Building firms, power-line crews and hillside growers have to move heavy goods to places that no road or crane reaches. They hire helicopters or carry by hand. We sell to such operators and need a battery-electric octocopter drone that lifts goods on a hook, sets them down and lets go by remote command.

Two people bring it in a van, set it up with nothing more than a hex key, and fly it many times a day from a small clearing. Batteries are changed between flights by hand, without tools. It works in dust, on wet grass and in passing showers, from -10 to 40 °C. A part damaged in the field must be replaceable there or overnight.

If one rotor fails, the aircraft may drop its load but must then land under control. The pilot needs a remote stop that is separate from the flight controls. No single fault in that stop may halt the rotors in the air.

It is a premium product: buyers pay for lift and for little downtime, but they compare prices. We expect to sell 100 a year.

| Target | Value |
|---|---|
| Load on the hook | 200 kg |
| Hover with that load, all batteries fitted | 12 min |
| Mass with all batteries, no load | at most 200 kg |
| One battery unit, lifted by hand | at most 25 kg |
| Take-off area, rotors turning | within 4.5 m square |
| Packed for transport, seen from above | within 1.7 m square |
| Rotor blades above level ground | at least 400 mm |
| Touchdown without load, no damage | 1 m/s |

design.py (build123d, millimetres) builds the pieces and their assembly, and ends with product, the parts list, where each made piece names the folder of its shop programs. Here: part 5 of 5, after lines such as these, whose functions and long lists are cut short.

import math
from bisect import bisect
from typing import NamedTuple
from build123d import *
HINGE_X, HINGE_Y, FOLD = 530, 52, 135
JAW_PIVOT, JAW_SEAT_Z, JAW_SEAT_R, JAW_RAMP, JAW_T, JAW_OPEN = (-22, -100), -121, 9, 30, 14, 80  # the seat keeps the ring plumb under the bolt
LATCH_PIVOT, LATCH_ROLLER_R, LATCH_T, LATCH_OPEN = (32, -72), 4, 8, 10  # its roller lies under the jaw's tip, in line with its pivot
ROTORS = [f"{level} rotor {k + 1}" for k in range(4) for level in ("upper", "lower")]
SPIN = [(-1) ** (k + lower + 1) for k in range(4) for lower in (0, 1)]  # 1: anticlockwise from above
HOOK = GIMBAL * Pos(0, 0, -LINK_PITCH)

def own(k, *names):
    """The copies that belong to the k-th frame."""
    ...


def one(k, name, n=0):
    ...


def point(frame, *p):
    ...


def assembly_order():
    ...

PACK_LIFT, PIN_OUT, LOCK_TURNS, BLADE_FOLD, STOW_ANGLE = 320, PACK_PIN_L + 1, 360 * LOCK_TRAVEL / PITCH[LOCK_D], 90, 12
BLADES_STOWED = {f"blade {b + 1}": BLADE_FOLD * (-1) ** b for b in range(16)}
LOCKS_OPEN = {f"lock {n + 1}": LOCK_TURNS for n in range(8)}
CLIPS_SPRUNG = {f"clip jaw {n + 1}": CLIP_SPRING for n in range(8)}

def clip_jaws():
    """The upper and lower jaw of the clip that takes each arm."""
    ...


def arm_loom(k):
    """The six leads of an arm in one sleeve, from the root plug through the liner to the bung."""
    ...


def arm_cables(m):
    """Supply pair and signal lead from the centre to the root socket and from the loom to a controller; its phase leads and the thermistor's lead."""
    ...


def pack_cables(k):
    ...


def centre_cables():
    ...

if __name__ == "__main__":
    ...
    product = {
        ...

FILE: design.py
        "stops": [stop for k in range(4) for stop in ({"joint": f"fold {k + 1}", "at": 0, "between": own(k, "Arm sleeve", "Root sleeve")},
                                                      {"joint": f"fold {k + 1}", "at": FOLD, "between": [one(k, "Arm tube"), one((k + 1) % 4, "Arm clip")]})]
                 + [{"joint": "jaw", "at": at, "between": ["Hook jaw-1", "Hook body-1"]} for at in (0, JAW_OPEN)],
        "limbs": clip_jaws(),
        # 32 rpm/V is 0.3 N m/A. The rated 58 N m at 1,695 rpm, where an arm lifts 130 kg, takes 193 A in the phases; at half the bus voltage that is 120 A from empty packs.
        "drives": [*[{"joint": rotor, "by": own(m, "Stator core", "Magnet ring"), "rated": 58, "peak": 90, "speed": 1695 * 6, "brake": False} for m, rotor in enumerate(ROTORS)],
                   # One solenoid pulls 60 N on 30 mm and frees the jaw in 0.1 s. The load bears through the latch's pivot: 200 kg puts 770 N on the roller, which takes 1 N m to draw
                   {"joint": "latch", "by": ["Hook body-1", "Hook latch-1"], "rated": 1.8, "peak": 3.6, "speed": 100, "brake": False}],
        "tools": [{"on": "Hook jaw-1", "at": point(HOOK, 0, 0, JAW_SEAT_Z), "payload_kg": 200}],
        "carries": [{"on": ["Hook jaw-1"], "newtons": 1962}],
        "balances": True,
        # Main rail: four 28S packs in parallel, 92.4 to 117.6 V, 490 A in full-load hover. Cells - management unit (fuse, pre-charge, switch) - pack plug -
        #   deck socket - two 25 mm2 pairs - copper bus - plug with a 160 A fuse - 7 AWG pair - root socket and plug - loom - supply socket - speed controller -
        #   phase socket - three 16 mm2 leads - stator. A branch draws 120 A rated and 232 A for 3 s, through contacts of 200 and 300 A; on two packs each gives
        #   480 A rated and 930 A for 3 s, through a path of 500 and 1,000 A. A short in an arm blows that branch's fuse long before the packs trip.
        # 12 V rails A and B, 10 A each, isolated from the main rail: bus - plug with a 3.15 A fuse - converter - hub board. Each has its own fuse and lead to the flight
        #   controller (2 A) and to one solenoid of the hook (4 A). Radio (2 A) and stop circuit (0.5 A) draw on both through fuses and diodes, the camera (0.5 A) on A.
        # Signals: each of the flight controller's two leads carries all eight throttles - hub - a five-wire lead to each controller, with PWM and a CAN pair that only reports;
        #   a twin lead on to its stator's thermistor; a three-wire lead of the packs' own CAN bus to each deck socket; a latch switch in each of the hook's two leads;
        #   coax from the four aerials to the radio. The rotors have no brake or encoder.
        # Start: a pack's key pre-charges the bus and closes its switch. The flight controller starts the rotors only after a trial press on both senders,
        #   not on the button under the frame, has closed and opened both stop channels;
        #   the pack switches stay closed in that trial.
        # Stop: two channels, each with its own sender, a contact in the stop receiver and one in the button under the frame, which counts only on the ground. Only both together clamp
        #   the throttles; the flight controller reads both and then opens the pack switches over CAN. One live, broken or wet lead stops nothing, and none runs to a deck socket.
        "cables": [*[arm_loom(k) for k in range(4)], *[c for m in range(8) for c in arm_cables(m)], *[c for k in range(4) for c in pack_cables(k)], *centre_cables()],
        "order": assembly_order(),
        "show": [{"move": {rotor: 1080 * spin for rotor, spin in zip(ROTORS, SPIN)}, "seconds": 1.5, "steady": True},
                 {"move": {rotor: 1224 * spin for rotor, spin in zip(ROTORS, SPIN)} | {"latch": LATCH_OPEN}, "seconds": 0.2, "steady": True},
                 {"move": {rotor: 1800 * spin for rotor, spin in zip(ROTORS, SPIN)} | {"jaw": JAW_OPEN, "gimbal": 12}, "seconds": 0.8, "steady": True},
                 {"move": {rotor: 2160 * spin + STOW_ANGLE for rotor, spin in zip(ROTORS, SPIN)} | {"jaw": 0, "gimbal": 0}, "seconds": 1},
                 {"move": BLADES_STOWED | LOCKS_OPEN | CLIPS_SPRUNG | {"latch": 0}, "seconds": 1},
                 {"move": {f"fold {k + 1}": FOLD for k in range(4)}, "seconds": 2},
                 {"move": dict.fromkeys(CLIPS_SPRUNG, 0), "seconds": 0.2}],
        "spec": {"grams": 170000, "volts": 117.6, "watts": 50000, "run_hours": 0.2,  # 90 kg empty and four packs of 20 kg
                 "loads": [{"on": "Pod housing-1", "newtons": 2100, "way": [0, 0, 1]}]},
    }
